Hand-over after the visit: the customer places slide printers in university and hospital laboratories, runs them itself and repairs them with its own technicians. It wants 100 a year of a benchtop robot that prints DNA solution from a well plate on to glass slides with split steel pins.

**What it must handle**
- Fifty slides a load, 76 × 25, 76 × 26 or 3 × 1 inch, all 1 mm thick. Two of them are for blotting.
- One 384-well ANSI/SLAS plate, wells 4.5 mm apart.
- The pins that the customer already uses, 1.549 mm in diameter and 44.45 mm long. Eight are used now, up to 32 later, and they are washed and dried on the machine between samples.
- Spots 0.2 mm apart, each within 0.05 mm of its place during a print run.
- 160 mm/s across the slides and 50 mm/s up and down.
- 0.5 kg of extra tools at the head, and 0.35 kg of slides and plate.

**Where it stands**
- In a humid cabinet with 1200 mm of clear width and 850 mm of depth. Nothing but hoses may rise above 350 mm in any position.
- 50 kg at most, so that two people can lift it in.
- 230 V, 250 W. Pumps stand outside.
- The cabinet has a door switch, and stop and start buttons outside. A stop or an open door must halt all motion by two independent channels, but must not let the slides loose.

**Repairs**
- A technician must reach the electrics without disturbing the alignment.
- The pins' holder comes off for cleaning and goes back without teaching positions again.

The maker is a small precision machining and sheet-metal shop. It has no moulds or dies for such a volume, and large panels do not fit its tumbler, so their edges are finished by hand.

**Design reasoning**

### From slides to strokes

Five rows of ten slides, 79 mm and 26.5 mm apart, with plate, wash and dryer at their left, make a deck of 568 × 276 mm. Bringing the first wells and the last printable spot under eight pins takes +99 to -324 mm in X. I give X +110 to -334 mm, and Y 280 mm. Y also parks the head past the last slide for loading.

The load cases are:
- **Starting:** 160 mm/s reached in 5 mm, which is 0.16² / (2 × 0.005) = 2.6 m/s².
- **Extra tool:** 0.5 kg at the head.
- **Crash:** the head driven on to the deck with the Z axis's peak thrust, 400 N.

### What moves, and what drives it

| Choice | Taken | Weighed | Why it loses |
|---|---|---|---|
| Layout | Deck runs in X; a column behind it runs in Y and carries Z | X-Y table under a fixed column | Y pushes X stage and deck, about 14 kg instead of 6, and every hose follows two axes |
| | | Bridge over a fixed deck | Narrower, but its cross guide and drive join the Z axis above the open slides, where grease and dust fall |
| X and Y drive | 12 × 8 ball screw, 1.25 µm a microstep | Belt on a 20-tooth pulley, 40 mm a turn | 6.25 µm a microstep; 2π × 0.25 / 0.04 = 39 N, which leaves 16 N over starting the deck for friction, hoses and cord |
| Z drive | 10 × 2 lead screw | Ball screw | Does not lock itself: with the power off, only friction and the motor's detent hold the head, and a push lowers it |
| Z motor | Beside the screw, 1:1 belt | In line above it | Motor, encoder and coupling add 48 + 11 + 25 mm to 297 mm: 381, over the 350 allowed |
| Holding slides | Suction | Spring clips | Fifty clips to work by hand, standing in the pins' way |

The moving deck sweeps 1042 mm, which the cabinet allows.

### Three axes, force against need

**X.** The deck weighs about 9 kg (estimate), so starting takes 9 × 2.6 = 23 N; screw and rotor about double that. A 0.5 N·m stepper at half torque gives 2π × 0.9 × 0.25 / 0.008 = 177 N, rated 170. The deck's centre of mass lies about 140 mm left of its carriage. That puts 9 × 9.81 × 0.14 / 0.044 / 2 = 140 N on each guide block of the heavier pair, before the deck's own share of weight. A crash at the deck's far left, 385 mm from the carriage's middle, adds 400 × 385 / 44 / 2 = 1.75 kN to each. The carriage is forked, so it passes the screw's bearing block instead of stopping short of it.

**Y.** Column, head and tool weigh about 6 kg (estimate) and need 16 N; screw and rotor add about four times that. The 1.1 N·m motor is rated 380 N, far more than needed. In the crash, the head's 322 mm lever puts 400 × 322 / 64 / 2 = 1.0 kN on each guide block.

**Z.** Head and tool weigh about 1.2 kg, or 12 N; the drive is rated 200 N. The thread's slope is 2 / (π × 9) = 0.07, and at 30% efficiency the screw holds the head without power.

Each screw has a clamped, preloaded bearing pair at one end and a sliding bearing at the other, so it can grow as it warms. The nuts sit 0.3 mm loose in their seats and are screwed tight last, once the screw's line is set.

The column's two cheeks are 8 mm plate. In the crash they see 400 N × 263 mm over two sections 87 mm high, at the throat's corner: 5.2 MPa.

### Pins, slides and water

The brass head has 32 bores of 1.562 mm. A window parts each into two short guides, and slots stop the pins' collars from turning. The pins stand on the glass by their own weight. Their 0.013 mm of play lets a tip stray 0.0065 + 16.9 × 0.013 / 19 = 0.018 mm.

Each slide lies on a groove of 124 mm². At 0.6 bar that holds it with 7.4 N, against a weight of 0.05 N. Each row has its own valve; the blotting slides have a sixth.

Pins are wetted 5.4 mm deep in a small overflow well inside a drained tub. The feed is 0.2 L/min and the drain pump draws 0.6. A level switch stops the feed. The dryer sucks air down the gap round each pin.

### Made without moulds

| Pieces | Material | Process and what it asks |
|---|---|---|
| Chassis, deck plate, slide platen | 6061-T6, bought ground and stress-relieved | Milled, anodised |
| Carriages, bearers, mounts, Z stage | 6061-T6 | Milled, anodised; inside corners of 5.5 mm where there is room, for a 10 mm cutter |
| X beam with its end plates and motor bracket, saddle, cheeks | 6061-T6 | Milled, powder coated |
| Panels, lids, column covers | DC01 steel, 1.5 mm | Laser, edges brushed by hand while flat, most of them folded, powder coated |
| Way covers, supply tray | 5052-H32 | Laser, countersunk |
| Belt cover | PA12 | Powder printing; one open side |
| Pin head | Brass C360 | Milled; both guides of a pin reamed in line |
| Wash bath, row strips | Acetal | Milled; laser |
| Dryer lid, nest clips | Stainless 304, 301 | Laser; the clips' tips bent |
| Bearing caps, spacers | 7075-T6, stainless 303 | Laser; turned |
| Manifold | 6063-T6 extrusion | Sawn, tapped |

Guides, screws, bearings, motors, encoders, drives, valves, pins and power supply are bought.

### Wires, hoses and the stop

The column's three cables run through a chain of 30 mm radius, 7.5 times the thickest cable. The deck has one electrical lead, the level switch's spiral cord. Water and air hoses leave to the left in one sleeve, hung from the cabinet's roof.

Two force-guided relays in series feed drives and wash pumps, each with its own channel through stop buttons and door switch. The slides' vacuum pump is fed ahead of them, so it runs on.

### Building and repairing it

1. Dowel pillars, bearers and mounts to the chassis; fit the electrics, then the Y stage.
2. Add the walls, then the X beam. Its right dowel hole is 0.3 mm large, so X can be set square to Y before tightening.
3. Fit the front and rear lids, then the deck, built aside.
4. Build the column on its saddle, set it on the Y carriage, and add head and pins.
5. Close the electrics lid. It has ten screws and comes off with the column in place.

### Check against the brief

- **100 a year:** no piece needs a mould, but the manifold's 24 × 15 mm profile must be found in stock or drilled from bar. Machine hours are still to be worked out.
- **Fifty slides of three sizes:** met. A seat of 76.8 × 52.3 mm takes two of any.
- **All 384 wells:** met, with 6 mm of X travel left before the limit sensor.
- **Eight pins washed and dried on the machine:** to be tested.
- **Up to 32 pins:** provided by calculation; to be tested. Bores, well and dryer holes are there, and the dryer's mask comes off for 32. They need four times the air of eight, 4 × 85 = 340 L/min at 0.1 bar, through the 61 mm² round them. A G1/8 barb would open only 28 mm², so the dryer has a G3/8 one with a 10 mm bore, which opens 79 mm². Barb and 2 m of 12 mm hose lose about 0.03 + 0.06 bar, so the dryer's pump is sized for 340 L/min at 0.2 bar. It also needs a relief valve for when only eight pins are in; none is specified yet.
- **Spots 0.2 mm apart, within 0.05 mm:** to be tested. Axes about 0.010 (estimate) plus pin play 0.018 gives 0.028 mm. Heat comes on top: up to 463 mm from its fixed end, the X screw grows 0.005 mm per °C, so 4 °C uses up the rest. Its warming in a run has to be measured, and corrected for if it is more.
- **160 and 50 mm/s:** met by calculation, at 1200 and 1500 rev/min, where a third of the holding torque leaves X 118 N for about 46 N; to be tested.
- **0.5 and 0.35 kg:** met. Z is rated 200 N, or 100 N at half current, for 12 N, and X 170 N for about 46 N.
- **Cabinet:** met. 1042 mm swept width, 747 mm deep, 319 mm high with head and tool plate at their highest. 158 mm of width is left for hoses.
- **50 kg:** about 40 kg, estimated; to be weighed.
- **250 W:** met by calculation for the robot alone. Drives and wash pumps take 6 A at most, and the slides' pump, fan and board about 1 A: 7 × 24 = 168 W, or about 195 W from the mains. The dryer's mains pump has a feed of its own and is not counted; the customer has yet to say whether its 250 W leaves it out too. It must keep that feed: 340 L/min at 0.2 bar is 0.00567 × 20 000 = 113 W in the air alone, and 195 + 113 = 308 W would be over the 250.
- **Stop by two channels, slides held:** provided by the circuit; to be tested, with how far deck and column run on, as neither has a brake.
- **Electrics without realignment:** met, with the deck pushed to the left and the column at least 45 mm back from its front stop. One screw of the Z drive still lies under it and needs a short key.
- **Holder off and on:** met for wells and dryer, where a pin has 0.33 mm of room. A whole array may sit about 0.04 mm to either side through play at the dowels.

Weak spots, all still open:
- At the front end of Y the column's foot closes to 3 mm from the deck's edge; only the cabinet's door switch guards that gap. I release the robot only once the run-on test shows that the column stands still before a hand can reach it. If it doesn't, the door needs a lock that holds until the axes are still.
- The deck reaches 355 mm past its carriage at the left, so nobody may lean on it. It needs a rest under that end, or the customer must agree to a warning there.
- The X cover is held only at its ends, and a push of about 10 N brings it on to the carriage. It must change to 4 mm steel, which takes about seven times that and still clears the deck by 2 mm.
- A crash at full thrust puts 400 N × 92 mm = 37 N·m on the Z axis's single guide block, which may dent it; it must be checked afterwards. Before release the Z drive's current must be halved, to 200 N and 18 N·m, and that compared with the block's static moment.
- The X and Y guides and ball screws are plain steel, so in the humid cabinet they must be kept oiled. Unless the customer takes that on, they must be ordered in black chrome, like the Z rail.

design.py (build123d, millimetres) builds the pieces and their assembly, and ends with product, the parts list, where each made piece names the folder of its shop programs. Its other words: bodies: what moves as one, the first standing still; joins: how the copies of a body hold; joints: a tree, each at 0 in the pose drawn; flexible: thin and springy; stops: copies that meet at the end of a range; couples: gears, screws, belts and cables; cables: drawn only; order: each copy with the way it comes from, and how far; show: about six seconds of the product at work; yearly: how many are made in a year; spec: the ratings, loads, sizes and flows of such a product; drives: what moves each axis; tools: tool points with their payload; unit: two parts of one bought reducer or screw. Part 1 of 4:

FILE: design.py
"""DNA microarray spotting robot: a vacuum deck of fifty slides runs in X under a column that runs in Y and lowers a head of split pins in Z."""

import math
from collections import defaultdict
from contextlib import contextmanager
from functools import cache

from build123d import *


UP, DOWN, RIGHT, LEFT, BACK, FRONT = (0, 0, 1), (0, 0, -1), (1, 0, 0), (-1, 0, 0), (0, 1, 0), (0, -1, 0)
LOW = (Align.CENTER, Align.CENTER, Align.MIN)


def both(half, about=0):
    return (about - half, about + half)


def grid(us, vs):
    return [(u, v) for u in (us if isinstance(us, (tuple, list)) else [us]) for v in (vs if isinstance(vs, (tuple, list)) else [vs])]


def about(centres, pattern):
    return [(a + u, b + v) for a, b in centres for u, v in pattern]


def row(count, step, middle=0):
    return [middle + step * (k - (count - 1) / 2) for k in range(count)]


CENTRE = [(0, 0)]

# ---- Fasteners: pitch, clearance hole and counterbore by thread
pitch = {2.5: 0.45, 3: 0.5, 4: 0.7, 5: 0.8, 6: 1, 8: 1.25, 9.73: 0.907, 16.66: 1.337}
clearance = {2.5: 2.9, 3: 3.4, 4: 4.5, 5: 5.5, 6: 6.6}
counterbore = {3: 6.5, 4: 8, 5: 9.5, 6: 11}
g18, g18_drill = 9.73, 8.8  # G1/8 pipe thread
g38 = 16.66  # G3/8 pipe thread, for the dryer's hose
dowel_d, dowel_l = 4, 12
small_dowel_d, small_dowel_l, small_dowel_out = 3, 8, 3
setting_hole = dowel_d + 0.3  # a piece that is lined up before its screws are tightened
clinch_hole = 4.2  # for an M3 clinch nut
lead_in, corner_r = 0.5, 5.5  # inside corners suit a 10 mm cutter

# ---- Base
base_left, base_right, base_front, base_rear, base_top = -51, 349, -12, 695, 100
sheet_t, bend_r = 1.5, 1.5  # the cut edges of panels, lids and covers are brushed to a break of 0.2 before they are folded and coated
skirt_z = 7
wall_end, bay_left = 535, -35  # the left wall ends, and the rear bay is set in under the lid
wrap_end = 13  # the wrap turns the front right corner
wrap_play = 0.8  # at the chassis's left and front edges, for the wrap's bends and powder
lid_z, panel_top = base_top - sheet_t, base_top - sheet_t - bend_r
chassis_t, post_l = 15, 75
floor_z = lid_z - post_l
chassis_z = floor_z - chassis_t
edge_z = chassis_z + chassis_t / 2
feet = grid((-12, 310), (45, 676))
front_posts, rear_posts, strip_posts = grid((-30, 328), (25, 65)), [(-40, 255)], grid(90, (236, 683))
electrics_posts = grid((338, 185.5), 280) + grid(133, (345, 445, 650))
lid_seams, lid_gap, strip_lip_end = (82, 105), 0.3, 675  # the rear top is in three pieces
wrap_screw_y, return_screw_x, bay_screw_y = 3, -41, 570
right_screws_y, rear_screws_x = (40, 260, 470, 660), (20, 150, 270)
lid_lip, lip_screw_z, lip_screws_y, lip_screws_x = 15, 91, (290, 470, 660), (-15, 60, 150, 320)
badge_size, badge_at = (142, 40, 1), (276, 32)

# ---- Linear guides (MGN15 for X and Y, MGW12 for Z) and screws
rail_w, rail_h, rail_pitch, guide_h = 15, 10, 40, 16
block_holes = grid(both(12.5), both(10))
wide_rail_w, wide_rail_h, wide_guide_h, wide_block_w = 24, 8.5, 14, 40
wide_block_holes = grid(both(14), both(7.5))
ball_d, ball_lead, ball_nut_d, ball_nut_l, ball_flange_t = 12, 8, 24, 22, 6
ball_nut_holes, nut_play = grid(both(16), 0), 0.3  # a ball nut finds its screw's line, and its flange is screwed last, through the far end plate
lead_d, lead_lead, lead_nut_d, lead_flange_t = 10, 2, 16, 5
lead_nut_holes = grid(both(11.5), 0)
fixed_bearing, free_bearing = (8, 16, 4, 10.6), (6, 13, 5, 8.2)  # 788 and 686: bore, outside, width, inner ring
pair_l = 2 * fixed_bearing[2]
pair_seat = pair_l - 0.2  # the pair stands proud, so that its cap clamps it
free_sunk, free_seat, free_bore = 5.5, 6, free_bearing[1] + 0.01  # the far bearing floats as the screw warms
free_journal = free_bearing[0] + 0.005  # k5
housing_t, shoulder_bore, free_relief = 12, 13.5, (10, 7)
cap_size, cap_t, cap_holes = (32, 20), 3, grid(both(11.5), 0)
spacer_d, spacer_bore, spacer_l = 10.5, fixed_bearing[0] + 0.1, 3.5
stub_d, stub_from, stub_to = 6, 17, 33  # the screw's driven end, from its shoulder
buffer_d, buffer_l, buffer_sunk, buffer_thread = 8, 6, 4, 5
buffer_out = buffer_l - buffer_sunk
way_cover_t, way_cover_screws = 3, both(25)
flag_size, flag_holes = (28, 10, 3), (-9, -1)
sensor_size, sensor_holes, sensor_hole_z, sensor_gap = (26, 8, 12), both(6), 4, 1
sensor_head, sensor_setting = (8, 3), 5  # length and height of the part that senses, and the travel in the slots

# ---- Motors (side, length, pilot, hole spacing, shaft, shaft length) and belts
nema17, nema23 = (42, 48, 22, 31, 5, 24), (56.4, 56, 38.1, 47.14, 6.35, 21)
nema17_holes, nema23_holes = (grid(both(m[3] / 2), both(m[3] / 2)) for m in (nema17, nema23))
encoder_t, encoder_holes = 11, grid(0, both(16))
pulley_d, pulley_l, pulley_hub, belt_at, belt_w, belt_t = 12.2, 16, 16, 11, 6, 0.9  # GT2, 20 teeth
set_screw_at = 3.5
coupling_d, coupling_l = 19, 25

# ---- X stage
x_range, x_trip = (-334, 110), 5  # the sensors switch x_trip before the buffers, and about as far beyond the last well and spot; the deck stops in 1.8
x_stage_y, beam_left, beam_l, beam_half, beam_z = 154, -69, 536, 64, 76
beam_wall, beam_h, beam_floor, beam_trough, trough_half, rail_shoulder = 5, 25, 10, 6, 22, 2  # the gap under the cover takes no finger
x_rail_half, x_rail_l, x_rail_holes = 42, beam_l - 2, row(14, rail_pitch)
x_screw_h = 20  # over the beam's underside
x_end_t, x_end_h, x_buffers = 9, 36, grid(both(46), 30)
beam_screws_y, beam_dowel_y = both(28.5), 12
beam_end_screws, beam_end_dowels = grid(beam_screws_y, 6), grid(both(52), 5)
pillar_t, pillar_h, pillar_window, grommet_z = 15, beam_z - floor_z, 22, 48
pillars = grid((base_left + sheet_t + pillar_t / 2, base_right - sheet_t - pillar_t / 2), x_stage_y)
pillar_screws, pillar_dowels, wall_screws_y, wall_screw_z = grid(0, both(48)), grid(0, both(25)), both(40), 68
x_carriage_l, x_carriage_half, x_riser_in, carriage_t = 88, 76, 65, 8
x_carriage_x = beam_left + buffer_out + x_carriage_l / 2 - x_range[0]
x_carriage_z = beam_z + beam_floor + guide_h
x_blocks, x_lug, x_lug_half, x_lug_drop, x_fork_half, x_flag_y = both(22), (-38, -17), 20, 13.5, 24.5, 70
belt_slot_w, belt_slot_y = 12, (-53, 0)
deck_screws, deck_dowels = grid((-12, 32), both(70.5)), grid(22, both(70.5))
deck_dowel_sunk = 0.3  # the dowels end below the deck plate's top, clear of the platen
x_shoulder, x_housing_screws, x_housing_sunk = 412, grid(0, both(17)), 8.4
x_housing_x = x_shoulder + pair_seat - housing_t / 2
x_sensors = both((x_range[1] - x_range[0] + flag_size[0]) / 2 - x_trip, x_carriage_x + sum(x_range) / 2)
x_sensor_z = x_carriage_z - sensor_gap - sensor_size[2]
x_motor_x, x_belt_run, bracket_t = 412, (90, 54), 8  # the belt's run along Y and Z: a 250 belt
x_motor_y, x_motor_z = x_stage_y - x_belt_run[0], beam_z + x_screw_h - x_belt_run[1]
x_belt_x = x_shoulder + stub_to - belt_at
bracket_half, bracket_low, bracket_top, bracket_neck = 24, -36, beam_z - x_motor_z, (16, 26)
belt_cover_h, belt_cover_wall, belt_cover_screws = 25, 2, [(0, 19.5), (45, 8)]
belt_cover_low, belt_cover_knee, belt_cover_rear, hood_h, hood_y = -11, 40, (92, 24), 16, (-22, 26)
cover_recess, hood_slot, hood_slot_at = (6, 16, (11, 20)), (7, 2.5), (6, -13)  # the recess: depth, length, and its limits in Z
connector_at, connector_holes = (4, -27), grid(both(9), 0)

# ---- Y stage
y_range, y_trip = (-107, 173), 1.5  # the column stops in 1.2
column_x, y_rail_half, y_screw_h = 36, 48, 29.5
bearer_front, bearer_l, bearer_w, bearer_h = 271, 392, 20, 44.5
bearer_y = bearer_front + bearer_l / 2
bearers = grid(both(y_rail_half, column_x), bearer_y)
bearer_screws, bearer_dowels, bearer_windows, bearer_window = grid(0, row(3, 150)), grid(0, both(130)), grid(both(65), 16.5), 20
bearer_end_screws, bearer_end_dowel = (12, 32), 22
y_rail_l, y_rail_holes = 390, row(10, rail_pitch)
y_end_t, y_end_h, y_buffers = 10, 71, grid(both(40), 64.5)
y_carriage_l, y_carriage_half, y_risers, y_blocks = 108, 66, (46, 52), both(32)
y_carriage_y = bearer_front + buffer_out + y_carriage_l / 2 - y_range[0]
y_carriage_z = floor_z + bearer_h + guide_h
y_nut_y, y_nut_drop, y_nut_screws, y_flag_x = 37, 44.5, grid(both(18), 0), 23
y_motor_y, y_mount_t, y_mount_w, y_housing_w, y_nut_half, y_shoulder = 290, 10, 58, 44, 26, 346
y_posts = grid(column_x, (y_motor_y + y_mount_t / 2, y_shoulder - pair_seat + housing_t / 2))
y_post_screws, y_post_dowels = grid(both(16), 0), grid(both(7), 0)
y_sensors = both((y_range[1] - y_range[0] + flag_size[1]) / 2 - y_trip, y_carriage_y + y_nut_y + sum(y_range) / 2)

# ---- Column: y from its front edge, z from the underside of its nose
riser_gap = 1  # the risers' slots are 8 wide, too narrow for a finger
lid_opening, y_cover_half = (both(y_risers[1] + riser_gap, column_x), (270, 650)), y_risers[0] - riser_gap
cable_x, cable_slot = 110.5, (11, (296, 646))
saddle_y, saddle_z, saddle_size, saddle_tongue = 426, 103, (168, 96, 22), 2
duct_x, duct_half, duct_h = (-6, 22), 12, 14  # the shaft through the saddle, and the duct from it
duct_bay, duct_clamp_x = (52.5, 20), 59  # the duct widens for a cable clamp
saddle_screws, saddle_dowels = grid(both(sum(y_risers) / 2), both(29) + both(41)), grid(both(sum(y_risers) / 2), 21)
chain_x, chain_w, chain_h, chain_r, chain_links, chain_pitch = 117.5, 20, 10, 30, 12, 20  # the cable chain under the lid
chain_end_l, chain_wall, chain_holes = 22, 2.5, grid(0, both(5))
chain_low, chain_high = both(chain_r, floor_z + chain_h / 2 + chain_r)
hanger_w, hanger_y, hanger_foot_t, hanger_window, hanger_screws = 9, (-15, 45), 3.5, (5.4, 24), grid(0, (26, 41))
hanger_h, hanger_end_y = saddle_z - chain_high - chain_h / 2, 33
fixed_end_y = saddle_y + hanger_end_y + sum(y_range) / 2  # the chain's fixed end lies at the middle of the stroke
column_y, column_z, column_half, cheek_t = 172, 168, 36, 8
inner_half, cheek_x = column_half - cheek_t, column_half - cheek_t / 2
column_ridge = [(0, 125.5), (88, 125.5), (354.5, 33), (354.5, saddle_z - column_z)]
column_h, column_l = column_ridge[0][1], column_ridge[-1][0]
throat_y, throat_r, foot_z = saddle_y - saddle_size[1] / 2 - column_y, 25, saddle_z + saddle_size[2] - column_z
cheek_screws_y = (-38, -21, 21, 38)
roof_screws_y, back_screws_z = (13, 72), (15, -50)
top_screws, bottom_screws = grid((21, 35), 120.5), grid((25, 39), 4)
z_dowels_z, rail_plate_dowels_x = (4, 110), both(16.5)  # bottom plate and top block are dowelled to the rail plate and the right cheek
throat_screws_x, throat_top_y, throat_wall_y, throat_foot_y = both(13), 168, 216, 228

# ---- Z stage, in the column's coordinates
z_range = (-5, 50)
rail_plate_y, rail_plate_t, rail_plate_half, stop_block_half = 8, 8, 20, 18
plates_y, z_rail_shoulder, z_rail_room = rail_plate_y + rail_plate_t, (10, 99), 0.5  # the rail lies against the right one of two ledges
z_rail_z, z_rail_l, z_rail_holes = 54.5, 105, row(3, rail_pitch)
stop_block_t, stop_block_z, stop_screws, rail_plate_screws = 10, 108, grid(both(12), (112.5, 121.5)), grid(both(10), 4)
z_screw_y, z_belt_run, bottom_t, bottom_l = 32, 60, 8, 159  # a 160 belt
top_z, top_l, z_shoulder = 104, 34, 108
z_pulley_z, z_mount_h, z_mount_t, z_mount_screws = 8.5, 27, 6, grid(both(23), both(12))
z_buffer, z_stop_x, z_stop_l = (21, 12), -17, 30
yoke_z, yoke_h, yoke_half, yoke_arm, yoke_back, z_flag_x = 31, 17, 27, 6, 19, 13
yoke_screws = grid(both(yoke_half - yoke_arm / 2), (4, 13))
z_sensor_y, z_sensor_z = z_screw_y + yoke_back + flag_size[2] + sensor_gap, yoke_z + yoke_h / 2 + z_range[1] + 2
z_carriage_y, z_carriage_z, z_carriage_t = rail_plate_y - wide_guide_h, yoke_z, 10
z_carriage_size, z_carriage_rise, z_carriage_sunk = (60, 82), 18, 3.1
block_shoulder, block_room = 2, 0.1  # the channel for the guide block
plate_t, plates_z = 6, 43  # the two slotted plates, from the carriage's origin
adjusting_size, adjust_screws, adjust_travel = (50, 38), grid((-8, 14), 0), 10
slotted_size, slotted_at, slot_rows, slot_x, slot_l, slot_screw_x, tip_holes_x = (70, 41), (10, 1), row(3, 12.5), 9, 33, 1, 35
clamp_screw, trim_screw, spare_tip_holes = (-17.5, -2), (-17.5, 11), grid(0, both(6.5))
bracket_z, bracket_h, bracket_screws, adapter_screws_x, adapter_t = 2, 20, grid(both(14), 16), row(3, 19), 12
bracket_dowels, adapter_dowels_x, head_dowels = grid(both(21), 18.5), both(27), grid(both(20), 21)

# ---- Pin head, to the pin maker's sizes
head_y, head_z, head_size, head_chamfer = 112, 165, (63.5, 31.75, 25.4), 1.5
well_pitch, pin_d, pin_l, pin_bore = 4.5, 1.549, 44.45, 1.562
head_bores = grid(row(8, well_pitch), row(4, well_pitch))
head_window, head_window_z, collar_slot = (47.8, 12.7), 9.5, (2.69, 6.35)
head_screws = grid(both(26.99), head_size[2] / 2)
pin_out = 16.9
head_back = head_y + head_size[1] / 2
adapter_h = column_z + z_carriage_z + bracket_z - head_z

# ---- Deck, in the machine's plan coordinates
deck_z, deck_t, deck_left, deck_right, deck_front, deck_rear = 118, 6, -88, 480, -8, 268
deck_top, deck_notch = deck_z + deck_t, (420, 2)
spare_holes = grid(452, (66, 172))
hose_eye, hose_eye_at = (10, 4), (-83, 256)  # takes the pull of the hose set's sleeve
slide_size, slide_pitch, row_pitch = (76, 25, 1), 26.5, 79  # microarray slides, 76 +-0.3 x 25 +-0.2
pair_seat_size, end_rib_l, side_rib_l = (76.8, 52.3), 8, 60  # takes two of these, of 3 x 1 inch or of ISO 8037 76 x 26; the ribs lie below the glass's face
notch_size, notch_at, notch_depth = (10, 6), (36, 8.5), 2  # for tweezers, under each label end
platen_x, platen_y, platen_t, rib_h = (1, 397), (-8, 267), 23, 0.6
rows_x, slides_y = row(5, row_pitch, sum(platen_x) / 2), row(10, slide_pitch, sum(platen_y) / 2)
pairs_y = row(len(slides_y) // 2, 2 * slide_pitch, sum(platen_y) / 2)
strip_w, strip_t, strip_pin_d, strip_pin_l = 19, 1.5, 2.5, 8
strips_x = [x + (slide_size[0] - strip_w) / 2 for x in rows_x]
strip_pins_y = (platen_y[0] + 2.8, platen_y[1] - 2.8)
galleries_x, blot_x, blot_slides = [x + 2 for x in rows_x], 24, 2
gallery_w, gallery_h, seal_w, seal_cord, seal_groove = 8, 17, 14, 1.5, 2.1
suction_d, suction_groove, suction_depth, lightening = 2, (42, 3), 0.8, (56, 62)
galleries = [(x, slides_y[0], slides_y[-1]) for x in galleries_x] + [(blot_x, slides_y[0], slides_y[blot_slides - 1])]
screw_rows = slides_y[::3]  # close enough to keep the deck plate flat on the O-rings
platen_screws, platen_sunk, platen_dowels = grid((9, *strips_x), screw_rows), 8.6, grid((9, 389), sum(platen_y) / 2)
valve_h, valve_out, valve_dip, valve_reach = 13.5, 24, 27, 28
manifold_left, manifold_size, manifold_bore, manifold_bore_y, port_rise = -93, (24, 15), g18_drill, 10.5, 2
manifold_l, manifold_z = deck_notch[0] - manifold_left, deck_z - manifold_size[1] / 2
port_z = manifold_z + port_rise
tube_run = (deck_top + valve_h - port_z) / math.tan(math.radians(valve_dip))
nipples_x = [round(x + tube_run) for x in galleries_x] + [round(blot_x - tube_run)]
gauge_port_x, end_thread, nipple_thread, manifold_screws = -79, 9, 5.5, grid((-55, 90, 250, 400), 12)
plate_size = (85.48, 127.76, 14.4)  # ANSI/SLAS 1-2004 microplate
nest_h, nest_screws, clip_press = 20, grid(both(35), both(40)), 0.7
datum_t, datum_h, datum_l, datum_lead, datum_angle = 2, 10, 60, 1.5, 30
nest_hollow, nest_floor = (60, 100), 4
platen_gap = 1  # beside nest, bath and dryer
plate_at = (platen_x[0] - platen_gap - datum_t - plate_size[0] / 2, 62)
clip_t, clip_holes, clip_z, clip_w, clip_flare, clip_angle = 0.25, both(25), 8, 16, 7, 15
station_w, station_h = 78, 32
station_x = platen_x[0] - platen_gap - station_w / 2
bath_y, bath_l, bath_ports, bath_port_z = 178.5, 95, (-27, 33), 18
water_elbow_size, vacuum_elbow_size = (12, 20, 6), (20, 18, 8)  # rise, reach, and diameter of the hose end
water_elbow_tilt = 18  # the feed hose passes over the level switch, and the drain hose over the dryer's
bath_wall, bath_end_wall, bath_floor, bath_foot_t, bath_r = 9, 5, 10, 4, 3.2
drain_x, drain_d, riser_d, drain_channel_h = -25, 6.5, 5.5, 3
drain_y = (bath_ports[1] - slide_pitch, bath_ports[1])  # floor drain and riser, as far apart as the blot slides, for the same O-ring
drain_boss, drain_thread, drain_port_l = (23, 25), 8, 17.5  # the boss: its reach from the left face, and its front
drain_gallery = (station_x + drain_x, bath_y + drain_y[0], bath_y + drain_y[1])
level_at, level_head = (12, 16), (8, 9)  # the level switch trips 9 below the weir; its head's diameter and length
cord_notch_at, cord_notch_w, cord_clamp_at = (-84.5, 232), 4, (-45, 246)  # its cord goes under the deck
well_size, well_wall, well_y, weir_h = (38, 22), 2, -22.5, 25
bath_feet, bath_screws = grid(-44.5, (0, 41)), grid(35, both(43))
dryer_y, dryer_l, dryer_lid_t, gasket_t, dryer_port_z, dryer_floor, dryer_hole = 244.5, 35, 0.8, 1, 12.5, 4, 2.2
dryer_h, dryer_corners, dryer_room = station_h - dryer_lid_t - 0.8 * gasket_t, grid(both(33), both(12)), (50, 23)
dryer_dowels, lid_dowels, mask_t, mask_slot = dryer_corners[1:3], grid(both(32), 0), 0.5, (35, 3.4)
lid_slot = (small_dowel_d + 1.7, small_dowel_d + 0.2)  # takes the lid's second dowel, and is free along the pair's line
under_deck_screws = about([plate_at], nest_screws) + about([(station_x, bath_y)], bath_screws) + about([(station_x, dryer_y)], dryer_corners[::3])

# ---- Electrics
supply_at, supply_size, supply_screws = (285, 538), (115, 215, 30), grid(both(25), both(75))
tray_size, tray_screws = (115, 245, 4), grid(both(20), both(115.5))
drives_x, drive_y, drive_size, drive_screws = {"z": 153, "y": 218, "x": 283}, 283, (55, 86, 21), [(-24, -38), (24, 38)]
board_at, board_size, standoff_l = (180, 550), (90, 180, 1.6), 8
board_screws = grid(both(40), (-85, -30, 85))
plugs = {  # reference: ways, place on the board; plugs of one series and size have one pin-out
    "J1": (2, (31, -76)), "J2": (6, (-30, -76)), "J3": (6, (-10, -76)), "J4": (6, (10, -76)),
    "J5": (4, (-35, -59)), "J6": (4, (-20, -59)), "J7": (4, (-5, -59)), "J8": (5, (10, -59)),
    "J10": (3, (-37, -48)), "J11": (3, (-25, -48)), "J12": (3, (-13, -48)), "J13": (3, (-1, -48)), "J14": (3, (11, -48)),
    "J9": (7, (14, -35)), "J15": (3, (-31, 72)), "J16": (8, (-12, 72)), "J17": (2, (28, 72)), "J19": (3, (6, 72)),
}
plug_h, power_plug_h, serial_plug_h = 9.8, 16.5, 8  # JST XH, VH and PH
power_pins = about([plugs["J1"][1]], grid(both(3.96 / 2), -0.55))  # JST VH
inlet_at, inlet_cutout, inlet_screws = (302, 62), (48, 28), grid(both(30), 0)  # IEC C14
fan_at, fan_size, fan_screws = (210, 55), (60, 15), grid(both(25), both(25))
dsubs, dsub_h = {9: ((152, 68), 19.3, 25), 15: ((152, 44), 27.7, 33.3)}, 11  # ways: place, cut-out, screw spacing
stop_at, stop_d = (310, 335), 16  # on top, clear of the deck's sweep
guard_at, guard_size, guard_screws = (1, 78), (16, 42, 8), grid(0, both(13))
vents, vent_size, grille_pitch, grille_slots = grid(row(9, 10, 280), 55), (44, 4), 7, (36, 46, 54, 56, 54, 46, 36)  # the vents lie 110 ahead of the mains terminals
earth_at, panel_earth_at, washer_t, lug_t, grommet_d = (262, 668), (256, 40), 0.5, 1, 18
earth_stud_l, nut_h, lug_l, lug_turns = 15, 3.2, 15, (0, -45, 90)  # the stud's lugs point toward inlet, chassis and supply
mains_clamp_at = (309, 374)
gland_at, gland_m, gland_stud, gland_r, gland_reach = (315, cord_clamp_at[1]), 8, 7, 8.5, 13  # for the level switch's cord
chain_clamp_at, nose_clamp_y, clamp_holes = (chain_x, 462), throat_top_y, grid(throat_screws_x, 0)
clamp_holes_across = [(v, u) for u, v in clamp_holes]


# ---- Modelling helpers
def seats(way, level, points):
    """Places on the face that looks toward way and lies at level; points are in the other two axes."""
    k = [abs(c) for c in way].index(1)
    return [Plane(origin=(*p[:k], level, *p[k:]), x_dir=(0, 1, 0) if k == 0 else (1, 0, 0), z_dir=way).location for p in points]


def turned(*profile):
    """A solid about Z through the corners (diameter, z)."""
    corners = [(0, profile[0][1]), *profile, (0, profile[-1][1])]
    return Solid.revolve(Face(Wire.make_polygon([(d / 2, 0, z) for d, z in corners])), 360, Axis.Z)


def bore(way, level, points, *profile):
    """Holes through the corners (diameter, depth)."""
    tool = turned(*((d, -depth) for d, depth in profile))
    add([at * tool for at in seats(way, level, points)], mode=Mode.SUBTRACT)


def drilled(d, way, level, points, depth):
    bore(way, level, points, (d, 0), (d, depth))


def cleared(m, way, level, points, depth):
    drilled(clearance[m], way, level, points, depth)


def counterbored(m, way, level, points, depth, sunk=None):
    sunk = sunk or m + 0.4
    bore(way, level, points, (counterbore[m], 0), (counterbore[m], sunk), (clearance[m], sunk), (clearance[m], depth))


def countersunk(m, way, level, points, depth):
    bore(way, level, points, (2.24 * m, 0), (clearance[m], (2.24 * m - clearance[m]) / 2), (clearance[m], depth))


def tapped(m, way, level, points, depth):
    """A blind thread, drilled two pitches deeper."""
    core = round((m - pitch[m]) * 20) / 20
    bore(way, level, points, (m, 0), (m, depth), (core, depth), (core, depth + 2 * pitch[m]))


def tapped_through(m, way, level, points, depth):
    drilled(m, way, level, points, depth)


def reamed(way, level, points, press=False, through=None, d=dowel_d, depth=dowel_l / 2 + 0.5):
    """Dowel holes: 0.02 tight in one piece, 0.02 free in the other."""
    size, depth = d - 0.02 if press else d + 0.02, through or depth
    bore(way, level, points, (size, 0), (size, depth), *([] if through else [(d - 0.2, depth), (d - 0.2, depth + 0.6)]))


def small_reamed(way, level, points, press=False, through=None):
    reamed(way, level, points, press, through, small_dowel_d, (small_dowel_l - small_dowel_out if press else small_dowel_out) + 0.5)


def hole_and_slot(way, level, points, through=None, d=dowel_d, depth=dowel_l / 2 + 0.5):
    """For a pair of dowels: the slot is as close as the hole across the pair's line, and free along it."""
    near, far = (at.position for at in seats(way, level, points))
    reamed(way, level, points[:1], through=through, d=d, depth=depth)
    with BuildSketch(Plane(origin=far, x_dir=far - near, z_dir=way)) as slot:
        SlotCenterToCenter(1.5, d + 0.02)
    extrude(slot.sketch, amount=-(through or depth), mode=Mode.SUBTRACT)


def small_hole_and_slot(way, level, points, through=None):
    hole_and_slot(way, level, points, through, small_dowel_d, small_dowel_out + 0.5)


def seat(d, way, level, point, depth, beyond=None):
    """An H7 seat with a lead-in; beyond: diameter and depth of the bore behind its shoulder."""
    bore(way, level, [point], (d + 2 * lead_in, 0), (d, lead_in), (d, depth), *([(beyond[0], depth), beyond] if beyond else []))


def block(x, y, z, r=0, along=Axis.Z, mode=Mode.ADD):
    """A block between the given limits; its edges along one axis have radius r."""
    solid = Solid.make_box(abs(x[1] - x[0]), abs(y[1] - y[0]), abs(z[1] - z[0]), Plane((min(x), min(y), min(z))))
    add(solid.fillet(r, solid.edges().filter_by(along)) if r else solid, mode=mode)


def pocket(x, y, z, r=0, along=Axis.Z):
    block(x, y, z, r, along, Mode.SUBTRACT)


def corners_at(sketch, *points):
    return [sketch.vertices().sort_by_distance((*p, 0))[0] for p in points]


def folded(line, t=sheet_t, r=bend_r):
    """The section of a folded sheet: one face follows the line, and the metal lies to its left."""
    line = [Vector(p) for p in line]
    normals = [Vector(0, 0, 1).cross(b - a).normalized() for a, b in zip(line, line[1:])]
    other = [p + (m + n) * (t / (1 + m.dot(n))) for p, m, n in zip(line, normals[:1] + normals, normals + normals[-1:])]
    face = Face(Wire.make_polygon(line + other[::-1]))
    for p, q, m, n in zip(line[1:], other[1:], normals, normals[1:]):
        for corner, radius in zip((q, p) if m.cross(n).Z > 0 else (p, q), (r, r + t)):
            face = face.fillet_2d(radius, face.vertices().sort_by_distance(corner)[:1])
    return face


# ---- Base
@cache
def make_chassis():
    """Tooling plate that carries both stages and the electrics"""
    left, right, front, rear = base_left + sheet_t + wrap_play, base_right - sheet_t, base_front + sheet_t + wrap_play, base_rear - sheet_t
    step_x, step_y = bay_left + sheet_t, wall_end - sheet_t
    outer = [(left, step_y), (left, front), (right, front), (right, rear), (step_x, rear)]
    with BuildPart() as part:
        with BuildSketch() as plan:
            Polygon(*outer, (step_x, step_y), align=None)
            fillet(corners_at(plan, *outer), 3)
            with Locations((step_x, step_y + 7)):
                Circle(7, mode=Mode.SUBTRACT)
        extrude(amount=chassis_t)
        counterbored(6, DOWN, 0, about(pillars, pillar_screws) + about(bearers, bearer_screws), chassis_t)
        counterbored(5, DOWN, 0, about(y_posts, y_post_screws), chassis_t)
        tapped_through(8, DOWN, 0, feet, chassis_t)
        reamed(UP, chassis_t, about(pillars, pillar_dowels) + about(bearers, bearer_dowels) + about(y_posts, y_post_dowels), press=True)
        tapped(4, UP, chassis_t, front_posts + rear_posts + strip_posts + electrics_posts + about([supply_at], tray_screws) + [earth_at], 9)
        tapped(3, UP, chassis_t, about(grid(list(drives_x.values()), drive_y), drive_screws) + about([board_at], board_screws) + about([chain_clamp_at], clamp_holes) + about([mains_clamp_at], clamp_holes_across) + about([(chain_x, fixed_end_y)], chain_holes), 8)
        tapped(4, RIGHT, right, grid((wrap_screw_y, *right_screws_y), chassis_t / 2), 9)
        tapped(4, BACK, rear, grid(rear_screws_x, chassis_t / 2), 9)
        tapped(4, BACK, step_y, grid(return_screw_x, chassis_t / 2), 9)
        tapped(4, LEFT, step_x, grid(bay_screw_y, chassis_t / 2), 9)
    return part.part


@cache
def make_base_wrap():
    """Left and front wall in one strip, notched for the X beam."""
    with BuildPart() as part:
        with BuildSketch(Plane.XY.offset(skirt_z)):
            add(folded([(bay_left, wall_end), (base_left, wall_end), (base_left, base_front), (base_right, base_front), (base_right, wrap_end)]))
        extrude(amount=lid_z - skirt_z)
        pocket(both(5, base_left), both(beam_half + 0.5, x_stage_y), (beam_z - 0.5, base_top))
        cleared(4, LEFT, base_left, about([(x_stage_y, wall_screw_z)], grid(wall_screws_y, 0)), sheet_t)
        cleared(4, RIGHT, base_right, [(wrap_screw_y, edge_z)], sheet_t)
        cleared(4, BACK, wall_end, [(return_screw_x, edge_z)], sheet_t)
        drilled(clinch_hole, RIGHT, base_right, about([guard_at], guard_screws), sheet_t)
        drilled(8, RIGHT, base_right, [guard_at], sheet_t)
    return part.part


@cache
def make_right_panel():
    """Right wall with the air inlet and the X grommet"""
    notch, front = both(beam_half + 0.5, x_stage_y), wrap_end + 0.3
    with BuildPart() as part:
        with BuildSketch(Plane.YZ):
            Polygon((front, skirt_z), (base_rear, skirt_z), (base_rear, panel_top), (notch[1], panel_top), (notch[1], beam_z - 0.5), (notch[0], beam_z - 0.5), (notch[0], lid_z), (front, lid_z), align=None)
            with Locations(vents):
                SlotOverall(*vent_size, rotation=90, mode=Mode.SUBTRACT)
        extrude(amount=-sheet_t)
        cleared(4, RIGHT, 0, grid(right_screws_y, edge_z) + about([(x_stage_y, wall_screw_z)], grid(wall_screws_y, 0)), sheet_t)
        drilled(clinch_hole, RIGHT, 0, grid(lip_screws_y, lip_screw_z), sheet_t)
        drilled(grommet_d, RIGHT, 0, [(x_stage_y, grommet_z)], sheet_t)
    return part.part


@cache
def make_rear_panel():
    """Rear bay with the mains inlet, the fan grille and two D-sub sockets"""
    with BuildPart() as part:
        with BuildSketch(Plane.XY.offset(skirt_z)):
            add(folded([(base_right - sheet_t - 0.3, base_rear), (bay_left, base_rear), (bay_left, wall_end + 0.3)]))
        extrude(amount=panel_top - skirt_z)
        with BuildSketch(Plane.XZ.offset(-base_rear)):
            with Locations(inlet_at):
                RectangleRounded(*inlet_cutout, 2)
            for at, cutout, _ in dsubs.values():
                with Locations(at):
                    RectangleRounded(cutout, dsub_h, 2)
            for rise, length in zip(row(len(grille_slots), grille_pitch), grille_slots):
                with Locations((fan_at[0], fan_at[1] + rise)):
                    SlotOverall(length, 4.5)
        extrude(amount=sheet_t, mode=Mode.SUBTRACT)
        cleared(4, BACK, base_rear, grid(rear_screws_x, edge_z) + about([fan_at], fan_screws), sheet_t)
        drilled(4, BACK, base_rear, [panel_earth_at], sheet_t)  # for an M4 clinch stud
        for at, _, spacing in dsubs.values():
            drilled(3.1, BACK, base_rear, about([at], grid(both(spacing / 2), 0)), sheet_t)
        drilled(clinch_hole, BACK, base_rear, grid(lip_screws_x, lip_screw_z) + about([inlet_at], inlet_screws), sheet_t)
        cleared(4, LEFT, bay_left, [(bay_screw_y, edge_z)], sheet_t)
    return part.part


@cache
def make_front_lid():
    with BuildPart() as part:
        with BuildSketch() as plan:
            Polygon(*grid(base_left, (x_stage_y - beam_half - 0.5, base_front)), *grid(base_right, (base_front, x_stage_y - beam_half - 0.5)), align=None)
            fillet(plan.vertices().group_by(Axis.Y)[0], bend_r + sheet_t)
        extrude(amount=sheet_t)
        cleared(4, UP, sheet_t, front_posts, sheet_t)
    return part.part


lid_front, lid_rear = x_stage_y + beam_half + 0.5, base_rear - bend_r


def side_lip(x, end):
    """Turns a lid's right edge down, with its inner face at x, from the front to y = end."""
    with BuildSketch(Plane.XZ.offset(-lid_front)) as section:
        add(folded([(x - 10, 0), (x, 0), (x, sheet_t - lid_lip)]))
    extrude(section.sketch, amount=lid_front - end)
    pocket((x - bend_r - sheet_t, x), (end, base_rear), (0, sheet_t))


def rear_lip(left, right):
    """Turns a lid's rear edge down over the rear panel."""
    with BuildSketch(Plane.YZ.offset(left)) as section:
        add(folded([(base_rear - 10, 0), (base_rear, 0), (base_rear, sheet_t - lid_lip)]))
    extrude(section.sketch, amount=right - left)
    cleared(3, BACK, base_rear + sheet_t, grid([x for x in lip_screws_x if left < x < right], lip_screw_z - lid_z), sheet_t)


@cache
def make_rear_lid():
    """Top of the base round the Y carriage's opening; it slides off to the left, under the column."""
    with BuildPart() as part:
        block((base_left, lid_seams[0]), (lid_front, lid_rear), (0, sheet_t))
        rear_lip(bay_left, lid_seams[0])
        pocket((bay_left - 2, bay_left), (lid_rear - 2, base_rear), (0, sheet_t))
        pocket(*lid_opening, (0, sheet_t), 2)
        pocket((base_left, x_sensors[0] + (sensor_size[0] + sensor_setting) / 2 + 1), (lid_front, lid_front + sensor_size[1] + 0.5), (0, sheet_t))
        cleared(4, UP, sheet_t, rear_posts, sheet_t)
    return part.part


@cache
def make_slot_strip():
    """Parts the Y carriage's opening from the cable slot, and keeps the cables off the carriage"""
    lip = lid_seams[1] - sheet_t
    with BuildPart() as part:
        block((lid_seams[0] + lid_gap, lip - bend_r), (lid_front, base_rear), (0, sheet_t))
        side_lip(lip, strip_lip_end)
        pocket(*lid_opening, (0, sheet_t), 2)
        cleared(4, UP, sheet_t, strip_posts, sheet_t)
    return part.part


@cache
def make_electrics_lid():
    """Carries the stop button and the cord's gland, and uncovers board, drives and supply with the column in place; its notch is the slot for the chain's hanger."""
    left, right = lid_seams[1] + lid_gap, base_right - bend_r
    with BuildPart() as part:
        block((left, right), (lid_front, lid_rear), (0, sheet_t))
        side_lip(base_right, lid_rear - sheet_t)
        rear_lip(left, right - sheet_t)
        pocket((left - 10, cable_x + cable_slot[0] / 2), cable_slot[1], (0, sheet_t), 3)
        drilled(stop_d + 0.2, UP, sheet_t, [stop_at], sheet_t)
        drilled(gland_m + 0.4, UP, sheet_t, [gland_at], sheet_t)
        cleared(4, UP, sheet_t, electrics_posts, sheet_t)
        cleared(3, RIGHT, base_right + sheet_t, grid(lip_screws_y, lip_screw_z - lid_z), sheet_t)
    return part.part


@cache
def make_badge():
    with BuildPart() as part:
        with BuildSketch():
            RectangleRounded(*badge_size[:2], 1.5)
        extrude(amount=badge_size[2])
    return part.part


# ---- Pieces that the three axes share
@cache
def make_bearing_cap():
    """Clamps the outer rings of a screw's fixed pair; its screws lie flush, so that a socket takes the whole lock nut"""
    with BuildPart() as part:
        with BuildSketch():
            RectangleRounded(*cap_size, 4.5)
        extrude(amount=cap_t)
        drilled(shoulder_bore, UP, cap_t, CENTRE, cap_t)
        countersunk(3, UP, cap_t, cap_holes, cap_t)
    return part.part


@cache
def make_bearing_spacer():
    """Carries the lock nut's load to the inner rings"""
    with BuildPart() as part:
        Cylinder(spacer_d / 2, spacer_l, align=LOW)
        Hole(spacer_bore / 2)
    return part.part


@cache
def make_flag():
    """Steel target of the home and limit sensors"""
    with BuildPart() as part:
        with BuildSketch():
            RectangleRounded(*flag_size[:2], 1.5)
        extrude(amount=flag_size[2])
        countersunk(3, UP, flag_size[2], grid(flag_holes, 0), flag_size[2])
    return part.part


def way_cover(length, width, end_t):
    with BuildPart() as part:
        with BuildSketch():
            RectangleRounded(length, width, 1.5)
        extrude(amount=way_cover_t)
        countersunk(3, UP, way_cover_t, grid(both((length - end_t) / 2), way_cover_screws), way_cover_t)
    return part.part


# ---- X stage
@cache
def make_x_pillar():
    """Lifts the X beam off the chassis; the X cables pass its window"""
    with BuildPart() as part:
        Box(pillar_t, 2 * beam_half, pillar_h, align=LOW)
        drilled(pillar_window, RIGHT, pillar_t / 2, [(0, grommet_z - floor_z)], pillar_t)
        tapped_through(4, RIGHT, pillar_t / 2, grid(wall_screws_y, wall_screw_z - floor_z), pillar_t)
        tapped(6, DOWN, 0, pillar_screws, 14)
        reamed(DOWN, 0, pillar_dowels)
        tapped(5, UP, pillar_h, grid(0, beam_screws_y), 12)
        reamed(UP, pillar_h, [(0, beam_dowel_y)], press=True)
    return part.part


@cache
def make_x_beam():
    """Channel with two shouldered rail seats, and a trough for the ball nut."""
    land = beam_floor + rail_shoulder
    seat_in, wall_in = x_rail_half - rail_w / 2, beam_half - beam_wall
    pillars_x, belt_x = [x - beam_left for x, _ in pillars], x_belt_x - beam_left
    with BuildPart() as part:
        with BuildSketch(Plane.YZ):
            Polygon((0, 0), (beam_half, 0), (beam_half, beam_h), (wall_in, beam_h), (wall_in, beam_floor), (seat_in, beam_floor), (seat_in, land), (trough_half, land), (trough_half, beam_trough), (0, beam_trough), align=None)
            mirror(about=Plane.YZ)
        extrude(amount=beam_l)
        pocket(both(belt_slot_w / 2, belt_x), belt_slot_y, (0, land), 4.5)
        tapped_through(3, UP, beam_floor, about(grid(beam_l / 2, both(x_rail_half)), grid(x_rail_holes, 0)), beam_floor)
        counterbored(5, UP, land, grid(pillars_x, beam_screws_y), land)
        reamed(UP, beam_trough, [(pillars_x[0], beam_dowel_y)], through=beam_trough)
        drilled(setting_hole, UP, beam_trough, [(pillars_x[1], beam_dowel_y)], beam_trough)  # X is set square to Y here
        counterbored(4, UP, land, grid(x_motor_x + bracket_t / 2 - beam_left, beam_screws_y), land)
        tapped_through(4, UP, beam_trough, about([(x_housing_x - beam_left, 0)], x_housing_screws), beam_trough)
        tapped_through(3, BACK, beam_half, about(grid(x_sensors, x_sensor_z - beam_z + sensor_hole_z), grid([x - beam_left for x in sensor_holes], 0)), beam_wall)
        for way, level in ((LEFT, 0), (RIGHT, beam_l)):
            tapped(4, way, level, beam_end_screws, 10)
            reamed(way, level, beam_end_dowels, press=True)
    return part.part


@cache
def make_x_end_plate():
    """Closes the beam, and carries two buffers and the screw's floating bearing."""
    with BuildPart() as part:
        block((-x_end_t, 0), both(beam_half), (0, x_end_h), 1.5, Axis.X)
        seat(free_bore, RIGHT, 0, (0, x_screw_h), free_seat, free_relief)
        bore(RIGHT, 0, x_buffers, (buffer_d + 0.5, 0), (buffer_d + 0.5, buffer_sunk), (clearance[3], buffer_sunk), (clearance[3], x_end_t))
        drilled(setting_hole, RIGHT, 0, beam_end_dowels, dowel_l / 2 + 0.5)
        drilled(counterbore[3], RIGHT, 0, about([(0, x_screw_h)], ball_nut_holes), x_end_t)  # for the ball nut's screws and their driver
        counterbored(4, LEFT, -x_end_t, beam_end_screws, x_end_t)
        tapped(3, UP, x_end_h, grid(-x_end_t / 2, way_cover_screws), 7)
    return part.part


@cache
def make_x_cover():
    return way_cover(beam_l + 2 * x_end_t, 2 * beam_half, x_end_t)


@cache
def make_x_bearing_block():
    """Fixed bearing of the X screw, located by the beam's trough"""
    axis = x_screw_h - beam_trough
    with BuildPart() as part:
        Box(housing_t, 2 * trough_half - 0.1, 2 * axis, align=LOW)
        seat(fixed_bearing[1], RIGHT, housing_t / 2, (0, axis), pair_seat, (shoulder_bore, housing_t))
        tapped(3, RIGHT, housing_t / 2, about([(0, axis)], cap_holes), 7)
        counterbored(4, UP, 2 * axis, x_housing_screws, 2 * axis, x_housing_sunk)
    return part.part


@cache
def make_x_carriage():
    """Forked to pass the bearing block; its risers reach round the cover to the deck, and its lug takes the ball nut"""
    half, top, axis = x_carriage_l / 2, deck_z - x_carriage_z, beam_z + x_screw_h - x_carriage_z
    with BuildPart() as part:
        Box(x_carriage_l, 2 * x_carriage_half, top, align=LOW)
        pocket(both(half), both(x_riser_in), (carriage_t, top))
        pocket((x_lug[1], half + 10), both(trough_half + 2), (0, top), corner_r)
        pocket((-half - 10, x_lug[0]), both(x_fork_half), (0, top), corner_r)
        block(x_lug, both(x_lug_half), (axis - x_lug_drop, 0))
        pocket(both(half), (x_flag_y - 6, x_carriage_half), (0, flag_size[2]))  # the sensors see only the flag
        seat(ball_nut_d + nut_play, LEFT, x_lug[0], (0, axis), x_lug[1] - x_lug[0])
        tapped(3, LEFT, x_lug[0], about([(0, axis)], ball_nut_holes), 9)
        counterbored(3, UP, carriage_t, about(grid(x_blocks, both(x_rail_half)), [(v, u) for u, v in block_holes]), carriage_t)
        tapped(4, UP, top, deck_screws, 9)
        reamed(UP, top, deck_dowels, press=True)
        tapped(3, DOWN, flag_size[2], grid([-x for x in flag_holes], x_flag_y), 7)
    return part.part


@cache
def make_x_motor_bracket():
    """Hangs the X motor under the beam; its slots set the belt's tension."""
    half, top, rear = bracket_half, bracket_top, x_belt_run[0] + 38
    with BuildPart() as part:
        with BuildSketch(Plane.YZ) as side:
            Polygon((-half, bracket_low), (half, bracket_low), (rear, top - 14), (rear, top), (half, top), bracket_neck, (-half, bracket_neck[1]), align=None)
            fillet(corners_at(side, bracket_neck), corner_r)
            SlotCenterToCenter(2, nema17[2] + 0.2, mode=Mode.SUBTRACT)
            with Locations(nema17_holes):
                SlotCenterToCenter(2, clearance[3], mode=Mode.SUBTRACT)
        extrude(amount=bracket_t)
        tapped_through(3, RIGHT, bracket_t, belt_cover_screws + about([connector_at], connector_holes), bracket_t)
        tapped(4, UP, top, about([(bracket_t / 2, x_belt_run[0])], grid(0, beam_screws_y)), 11)
    return part.part


@cache
def make_belt_cover():
    """Guards the X belt; the hood beneath covers the motor's connector and is open to the rear."""
    half, top, wall, low = bracket_half, bracket_top - 0.3, belt_cover_wall, belt_cover_low
    (neck_y, neck_z), (rear, rear_z), (recess_depth, recess_l, recess_z) = bracket_neck, belt_cover_rear, cover_recess
    with BuildPart() as part:
        with BuildSketch(Plane.YZ):
            Polygon((-half, low), (belt_cover_knee, low), belt_cover_rear, (rear, top), (half, top), bracket_neck, (-half, neck_z), align=None)
        extrude(amount=belt_cover_h)
        block((0, hood_h), hood_y, (bracket_low, low), 1.5, Axis.Y)
        with Locations((hood_h / 2 + 1, hood_y[0] + 7, bracket_low - 5)):
            Cylinder(6, 5, align=LOW)
        with BuildSketch(Plane.YZ):
            Polygon(
                (wall - half, low + wall), (belt_cover_knee - 0.6, low + wall), (rear - wall, rear_z + 1), (rear - wall, top), (half + 2 * wall, top),
                (half + 2 * wall, top - wall), (half + 1, top - wall), (neck_y + 1, neck_z - wall), (wall - half, neck_z - wall), align=None,
            )
        extrude(amount=belt_cover_h - wall, mode=Mode.SUBTRACT)
        pocket((0, hood_h - wall), (hood_y[0] + wall, hood_y[1]), (bracket_low + wall, low))
        with BuildSketch(Plane.YZ):
            with Locations(belt_cover_screws):
                Circle(5.2)
        extrude(amount=belt_cover_h)
        block((belt_cover_h - recess_depth - wall, belt_cover_h), (-half, recess_l + wall - half), (recess_z[0] - wall, neck_z))
        pocket((belt_cover_h - recess_depth, belt_cover_h), (-half, recess_l - half), recess_z)
        with BuildSketch(Plane.XZ.offset(-hood_y[0])), Locations(hood_slot_at):
            SlotOverall(*hood_slot)
        extrude(amount=-wall, mode=Mode.SUBTRACT)
        counterbored(3, RIGHT, belt_cover_h, belt_cover_screws, belt_cover_h, 11)
    return part.part


# ---- Y stage
@cache
def make_y_bearer():
    """Carries a Y rail against a shoulder; the sensors' cables pass its windows"""
    with BuildPart() as part:
        Box(bearer_w, bearer_l, bearer_h, align=LOW)
        block((rail_w / 2, bearer_w / 2), both(bearer_l / 2), (bearer_h, bearer_h + rail_shoulder))
        tapped(3, UP, bearer_h, grid(0, y_rail_holes), 8.5)
        tapped(6, DOWN, 0, bearer_screws, 14)
        hole_and_slot(DOWN, 0, bearer_dowels)
        drilled(bearer_window, RIGHT, bearer_w / 2, bearer_windows, bearer_w)
        tapped(3, RIGHT, bearer_w / 2, about(grid([bearer_y - y for y in y_sensors], sensor_hole_z), grid(sensor_holes, 0)), 7)
        for way, level in ((FRONT, -bearer_l / 2), (BACK, bearer_l / 2)):
            tapped(4, way, level, grid(0, bearer_end_screws), 8)
            reamed(way, level, [(0, bearer_end_dowel)], press=True)
    return part.part


def y_end_plate(over_motor):
    """Ties the bearers, and carries two buffers and the cover"""
    with BuildPart() as part:
        block(both(y_rail_half + bearer_w / 2), (0, y_end_t), (0, y_end_h))
        bore(FRONT, 0, y_buffers, (buffer_d + 0.5, 0), (buffer_d + 0.5, buffer_sunk), (clearance[3], buffer_sunk), (clearance[3], y_end_t))
        cleared(4, FRONT, 0, grid(both(y_rail_half), bearer_end_screws), y_end_t)
        drilled(setting_hole, FRONT, 0, grid(both(y_rail_half), bearer_end_dowel), y_end_t)
        tapped(3, UP, y_end_h, grid(way_cover_screws, y_end_t / 2), 7)
        if over_motor:
            pocket(both(y_mount_w / 2 + 2), (0, y_end_t), (-10, y_screw_h + 30), corner_r, Axis.Y)
        else:
            seat(free_bore, FRONT, 0, (0, y_screw_h), free_seat, free_relief)
            drilled(counterbore[3], FRONT, 0, about([(0, y_screw_h)], ball_nut_holes), y_end_t)  # for the ball nut's screws and their driver
    return part.part


@cache
def make_y_front_plate():
    return y_end_plate(True)


@cache
def make_y_rear_plate():
    return y_end_plate(False)


@cache
def make_y_cover():
    return way_cover(bearer_l + 2 * y_end_t, 2 * y_cover_half, y_end_t)


@cache
def make_y_motor_mount():
    """NEMA 23 face"""
    with BuildPart() as part:
        Box(y_mount_w, y_mount_t, y_screw_h + y_mount_w / 2, align=LOW)
        seat(nema23[2] + 0.05, FRONT, -y_mount_t / 2, (0, y_screw_h), y_mount_t)
        tapped_through(4, FRONT, -y_mount_t / 2, about([(0, y_screw_h)], nema23_holes), y_mount_t)
        tapped(5, DOWN, 0, y_post_screws, 12)
        reamed(DOWN, 0, y_post_dowels)
    return part.part


@cache
def make_y_bearing_block():
    """Fixed bearing of the Y screw"""
    with BuildPart() as part:
        Box(y_housing_w, housing_t, y_screw_h + 12.5, align=LOW)
        seat(fixed_bearing[1], FRONT, -housing_t / 2, (0, y_screw_h), pair_seat, (shoulder_bore, housing_t))
        tapped(3, FRONT, -housing_t / 2, about([(0, y_screw_h)], cap_holes), 7)
        tapped(5, DOWN, 0, y_post_screws, 12)
        reamed(DOWN, 0, y_post_dowels)
    return part.part

@cache
def make_y_carriage():
    """Runs under the cover strip; its two risers come up through the lid to the saddle"""
    top, saddle = saddle_z - y_carriage_z, [(0, saddle_y - y_carriage_y)]
    with BuildPart() as part:
        Box(2 * y_carriage_half, y_carriage_l, carriage_t, align=LOW)
        block(y_risers, (-y_carriage_l / 2, saddle[0][1] + saddle_size[1] / 2), (carriage_t, top))
        mirror(about=Plane.YZ)
        counterbored(3, UP, carriage_t, about(grid(both(y_rail_half), y_blocks), block_holes), carriage_t)
        counterbored(4, UP, carriage_t, about([(0, y_nut_y)], y_nut_screws), carriage_t)
        tapped(3, UP, top, about(saddle, saddle_screws), 10.5)
        small_reamed(UP, top, about(saddle, saddle_dowels), press=True)
    return part.part


@cache
def make_y_nut_bracket():
    """Hangs from the carriage and takes the ball nut"""
    axis = floor_z + y_screw_h - y_carriage_z
    with BuildPart() as part:
        block(both(y_nut_half), both(ball_nut_l / 2), (-y_nut_drop, 0))
        seat(ball_nut_d + nut_play, BACK, ball_nut_l / 2, (0, axis), ball_nut_l)
        tapped(3, BACK, ball_nut_l / 2, about([(0, axis)], ball_nut_holes), 9)
        tapped(4, UP, 0, y_nut_screws, 10)
        tapped(3, DOWN, -y_nut_drop, grid([y_flag_x + x for x in flag_holes], 0), 6.5)
    return part.part


# ---- Column
@cache
def make_saddle():
    """Foot of the column: its tongue locates the cheeks, and a duct leads the cables out to the lid's slot."""
    length, width, height = saddle_size
    with BuildPart() as part:
        block(both(length / 2), both(width / 2), (0, height), 3)
        block(both(inner_half - 0.05), both(width / 2), (height, height + saddle_tongue))
        pocket((duct_x[0], length / 2 - 2.5), both(duct_half), (0, duct_h), corner_r)
        pocket((duct_bay[0], length / 2 - 2.5), both(duct_bay[1]), (0, duct_h), corner_r)
        tapped(3, DOWN, duct_h, [(duct_clamp_x + v, u) for u, v in clamp_holes], 5.5)
        pocket(duct_x, both(duct_half), (0, height + saddle_tongue), corner_r)
        counterbored(3, UP, height, saddle_screws, height, 6)
        small_hole_and_slot(DOWN, 0, saddle_dowels[::-1])
        tapped(3, DOWN, 0, about([(cable_x - column_x, 0)], hanger_screws), 8)
        counterbored(4, DOWN, 0, grid(both(cheek_x), cheek_screws_y), height, 6)
        tapped(3, UP, height + saddle_tongue, grid(throat_screws_x, column_y + throat_foot_y - saddle_y), 7)
    return part.part


@cache
def make_chain_hanger():
    """Sleeves the column's cables through the lid's slot, and carries the chain's moving end beneath"""
    with BuildPart() as part:
        block(both(hanger_w / 2), hanger_y, (0, hanger_h))
        block((0, chain_x + chain_w / 2 - cable_x), hanger_y, (0, hanger_foot_t))
        with BuildSketch():
            SlotOverall(*hanger_window[::-1], rotation=90)
        extrude(amount=hanger_h, mode=Mode.SUBTRACT)
        countersunk(3, DOWN, 0, hanger_screws, hanger_h)
        tapped_through(3, DOWN, 0, about([(chain_x - cable_x, hanger_end_y)], chain_holes), hanger_foot_t)
    return part.part


def cheek(right):
    """Side of the column: a foot on the saddle, and a nose that reaches over the deck. The right one is the Z stage's datum, and carries its sensor."""
    heel, sole = throat_y + saddle_size[1] + corner_r, column_ridge[-1][1]
    with BuildPart() as part:
        with BuildSketch(Plane.YZ) as side:
            Polygon((0, 0), (throat_y, 0), (throat_y, foot_z), (heel, foot_z), (heel, sole), *column_ridge[::-1], align=None)
            fillet(corners_at(side, (throat_y, 0)), throat_r)
            fillet(corners_at(side, (heel, foot_z), *column_ridge[1:3]), corner_r)
        extrude(amount=cheek_t / 2, both=True)
        cleared(3, RIGHT, cheek_t / 2, top_screws + bottom_screws, cheek_t)
        tapped(3, UP, column_h, grid(0, roof_screws_y), 6.5)
        tapped(3, BACK, column_l, grid(0, back_screws_z), 6.5)
        tapped(4, DOWN, foot_z, grid(0, [saddle_y - column_y + y for y in cheek_screws_y]), 11)
        if right:
            small_hole_and_slot(LEFT, -cheek_t / 2, grid(z_screw_y, z_dowels_z))
            tapped_through(3, RIGHT, cheek_t / 2, about([(z_sensor_y + sensor_size[2] - sensor_hole_z, z_sensor_z)], grid(0, sensor_holes)), cheek_t)
    return part.part


@cache
def make_left_cheek():
    return cheek(False)


@cache
def make_right_cheek():
    return cheek(True)


@cache
def make_column_cover():
    """Roof, slope and back of the column."""
    with BuildPart() as part:
        with BuildSketch(Plane.YZ):
            add(folded(column_ridge))
        extrude(amount=column_half, both=True)
        cleared(3, UP, column_h + sheet_t, grid(both(cheek_x), roof_screws_y), sheet_t)
        cleared(3, BACK, column_l + sheet_t, grid(both(cheek_x), back_screws_z), sheet_t)
    return part.part


@cache
def make_throat_cover():
    """Closes the throat between the cheeks, from the Z stage's bottom plate to the saddle"""
    foot = foot_z + saddle_tongue
    with BuildPart() as part:
        with BuildSketch(Plane.YZ):
            add(folded([(throat_top_y - 7, bottom_t), (throat_wall_y, bottom_t), (throat_wall_y, foot), (throat_foot_y + 7, foot)]))
        extrude(amount=inner_half - 0.5, both=True)
        cleared(3, UP, bottom_t + sheet_t, grid(throat_screws_x, throat_top_y), sheet_t)
        cleared(3, UP, foot + sheet_t, grid(throat_screws_x, throat_foot_y), sheet_t)
    return part.part


# ---- Z stage
@cache
def make_z_bottom_plate():
    """Cross plate with the Z screw's floating bearing, the lower stop, and slots that tension the belt"""
    front, screw = plates_y - z_screw_y, [(-z_screw_y, 0)]
    with BuildPart() as part:
        with BuildSketch():
            with Locations((0, front + bottom_l / 2)):
                Rectangle(2 * inner_half, bottom_l)
            with Locations(about([(0, z_belt_run)], z_mount_screws)):
                SlotCenterToCenter(3, clearance[3], rotation=90, mode=Mode.SUBTRACT)
        extrude(amount=bottom_t)
        seat(free_bore, UP, bottom_t, (0, 0), free_seat, (free_relief[0], bottom_t))
        tapped_through(4, UP, bottom_t, [(z_stop_x, 0)], bottom_t)
        tapped_through(3, UP, bottom_t, grid(throat_screws_x, throat_top_y - z_screw_y), bottom_t)
        tapped(3, FRONT, front, rail_plate_screws, 7)
        small_reamed(FRONT, front, grid(rail_plate_dowels_x, z_dowels_z[0]), press=True)
        small_reamed(RIGHT, inner_half, [(0, z_dowels_z[0])], press=True)
        for way, level in ((LEFT, -inner_half), (RIGHT, inner_half)):
            tapped(3, way, level, about(screw, bottom_screws), 9)
    return part.part


@cache
def make_z_top_block():
    """Cross block with the Z screw's fixed pair, sunk under the roof. The pocket takes a socket from above, and is open to the rear for the key of the lock nut's set screw"""
    front, height, floor = plates_y - z_screw_y, column_h - top_z, z_shoulder + pair_seat - top_z
    with BuildPart() as part:
        block(both(inner_half), (front, front + top_l), (0, height))
        pocket(both(cap_size[0] / 2 + 0.5), (-cap_size[1] / 2 - 1, top_l), (floor, height), 4.5)
        seat(fixed_bearing[1], UP, floor, (0, 0), pair_seat, (shoulder_bore, floor))
        tapped(3, UP, floor, cap_holes, 7)
        counterbored(3, UP, height, [z_buffer], height, 4.5)
        tapped(3, FRONT, front, about([(0, -top_z)], stop_screws), 8.5)
        small_reamed(FRONT, front, grid(rail_plate_dowels_x, z_dowels_z[1] - top_z), press=True)
        small_reamed(RIGHT, inner_half, [(0, z_dowels_z[1] - top_z)], press=True)
        for way, level in ((LEFT, -inner_half), (RIGHT, inner_half)):
            tapped(3, way, level, about([(-z_screw_y, -top_z)], top_screws), 9)
    return part.part


@cache
def make_z_rail_plate():
    """Its dowels and its right ledge set the rail upright."""
    with BuildPart() as part:
        block(both(rail_plate_half), (0, rail_plate_t), (-2, column_h))
        block(both(rail_plate_half), (-rail_shoulder, 0), z_rail_shoulder)
        pocket((-wide_rail_w / 2 - z_rail_room, wide_rail_w / 2), (-rail_shoulder, 0), z_rail_shoulder)
        for z in z_dowels_z:
            small_hole_and_slot(FRONT, 0, grid(rail_plate_dowels_x, z), through=rail_plate_t)
        tapped_through(4, FRONT, 0, about([(0, z_rail_z)], grid(0, z_rail_holes)), rail_plate_t)
        counterbored(3, FRONT, 0, rail_plate_screws, rail_plate_t)
        cleared(3, FRONT, 0, stop_screws, rail_plate_t)
    return part.part


@cache
def make_z_stop_block():
    """Keeps the guide block on its rail."""
    with BuildPart() as part:
        block(both(stop_block_half), (-stop_block_t, 0), (0, column_h - stop_block_z), 1.5, Axis.Y)
        cleared(3, FRONT, -stop_block_t, about([(0, -stop_block_z)], stop_screws), stop_block_t)
    return part.part
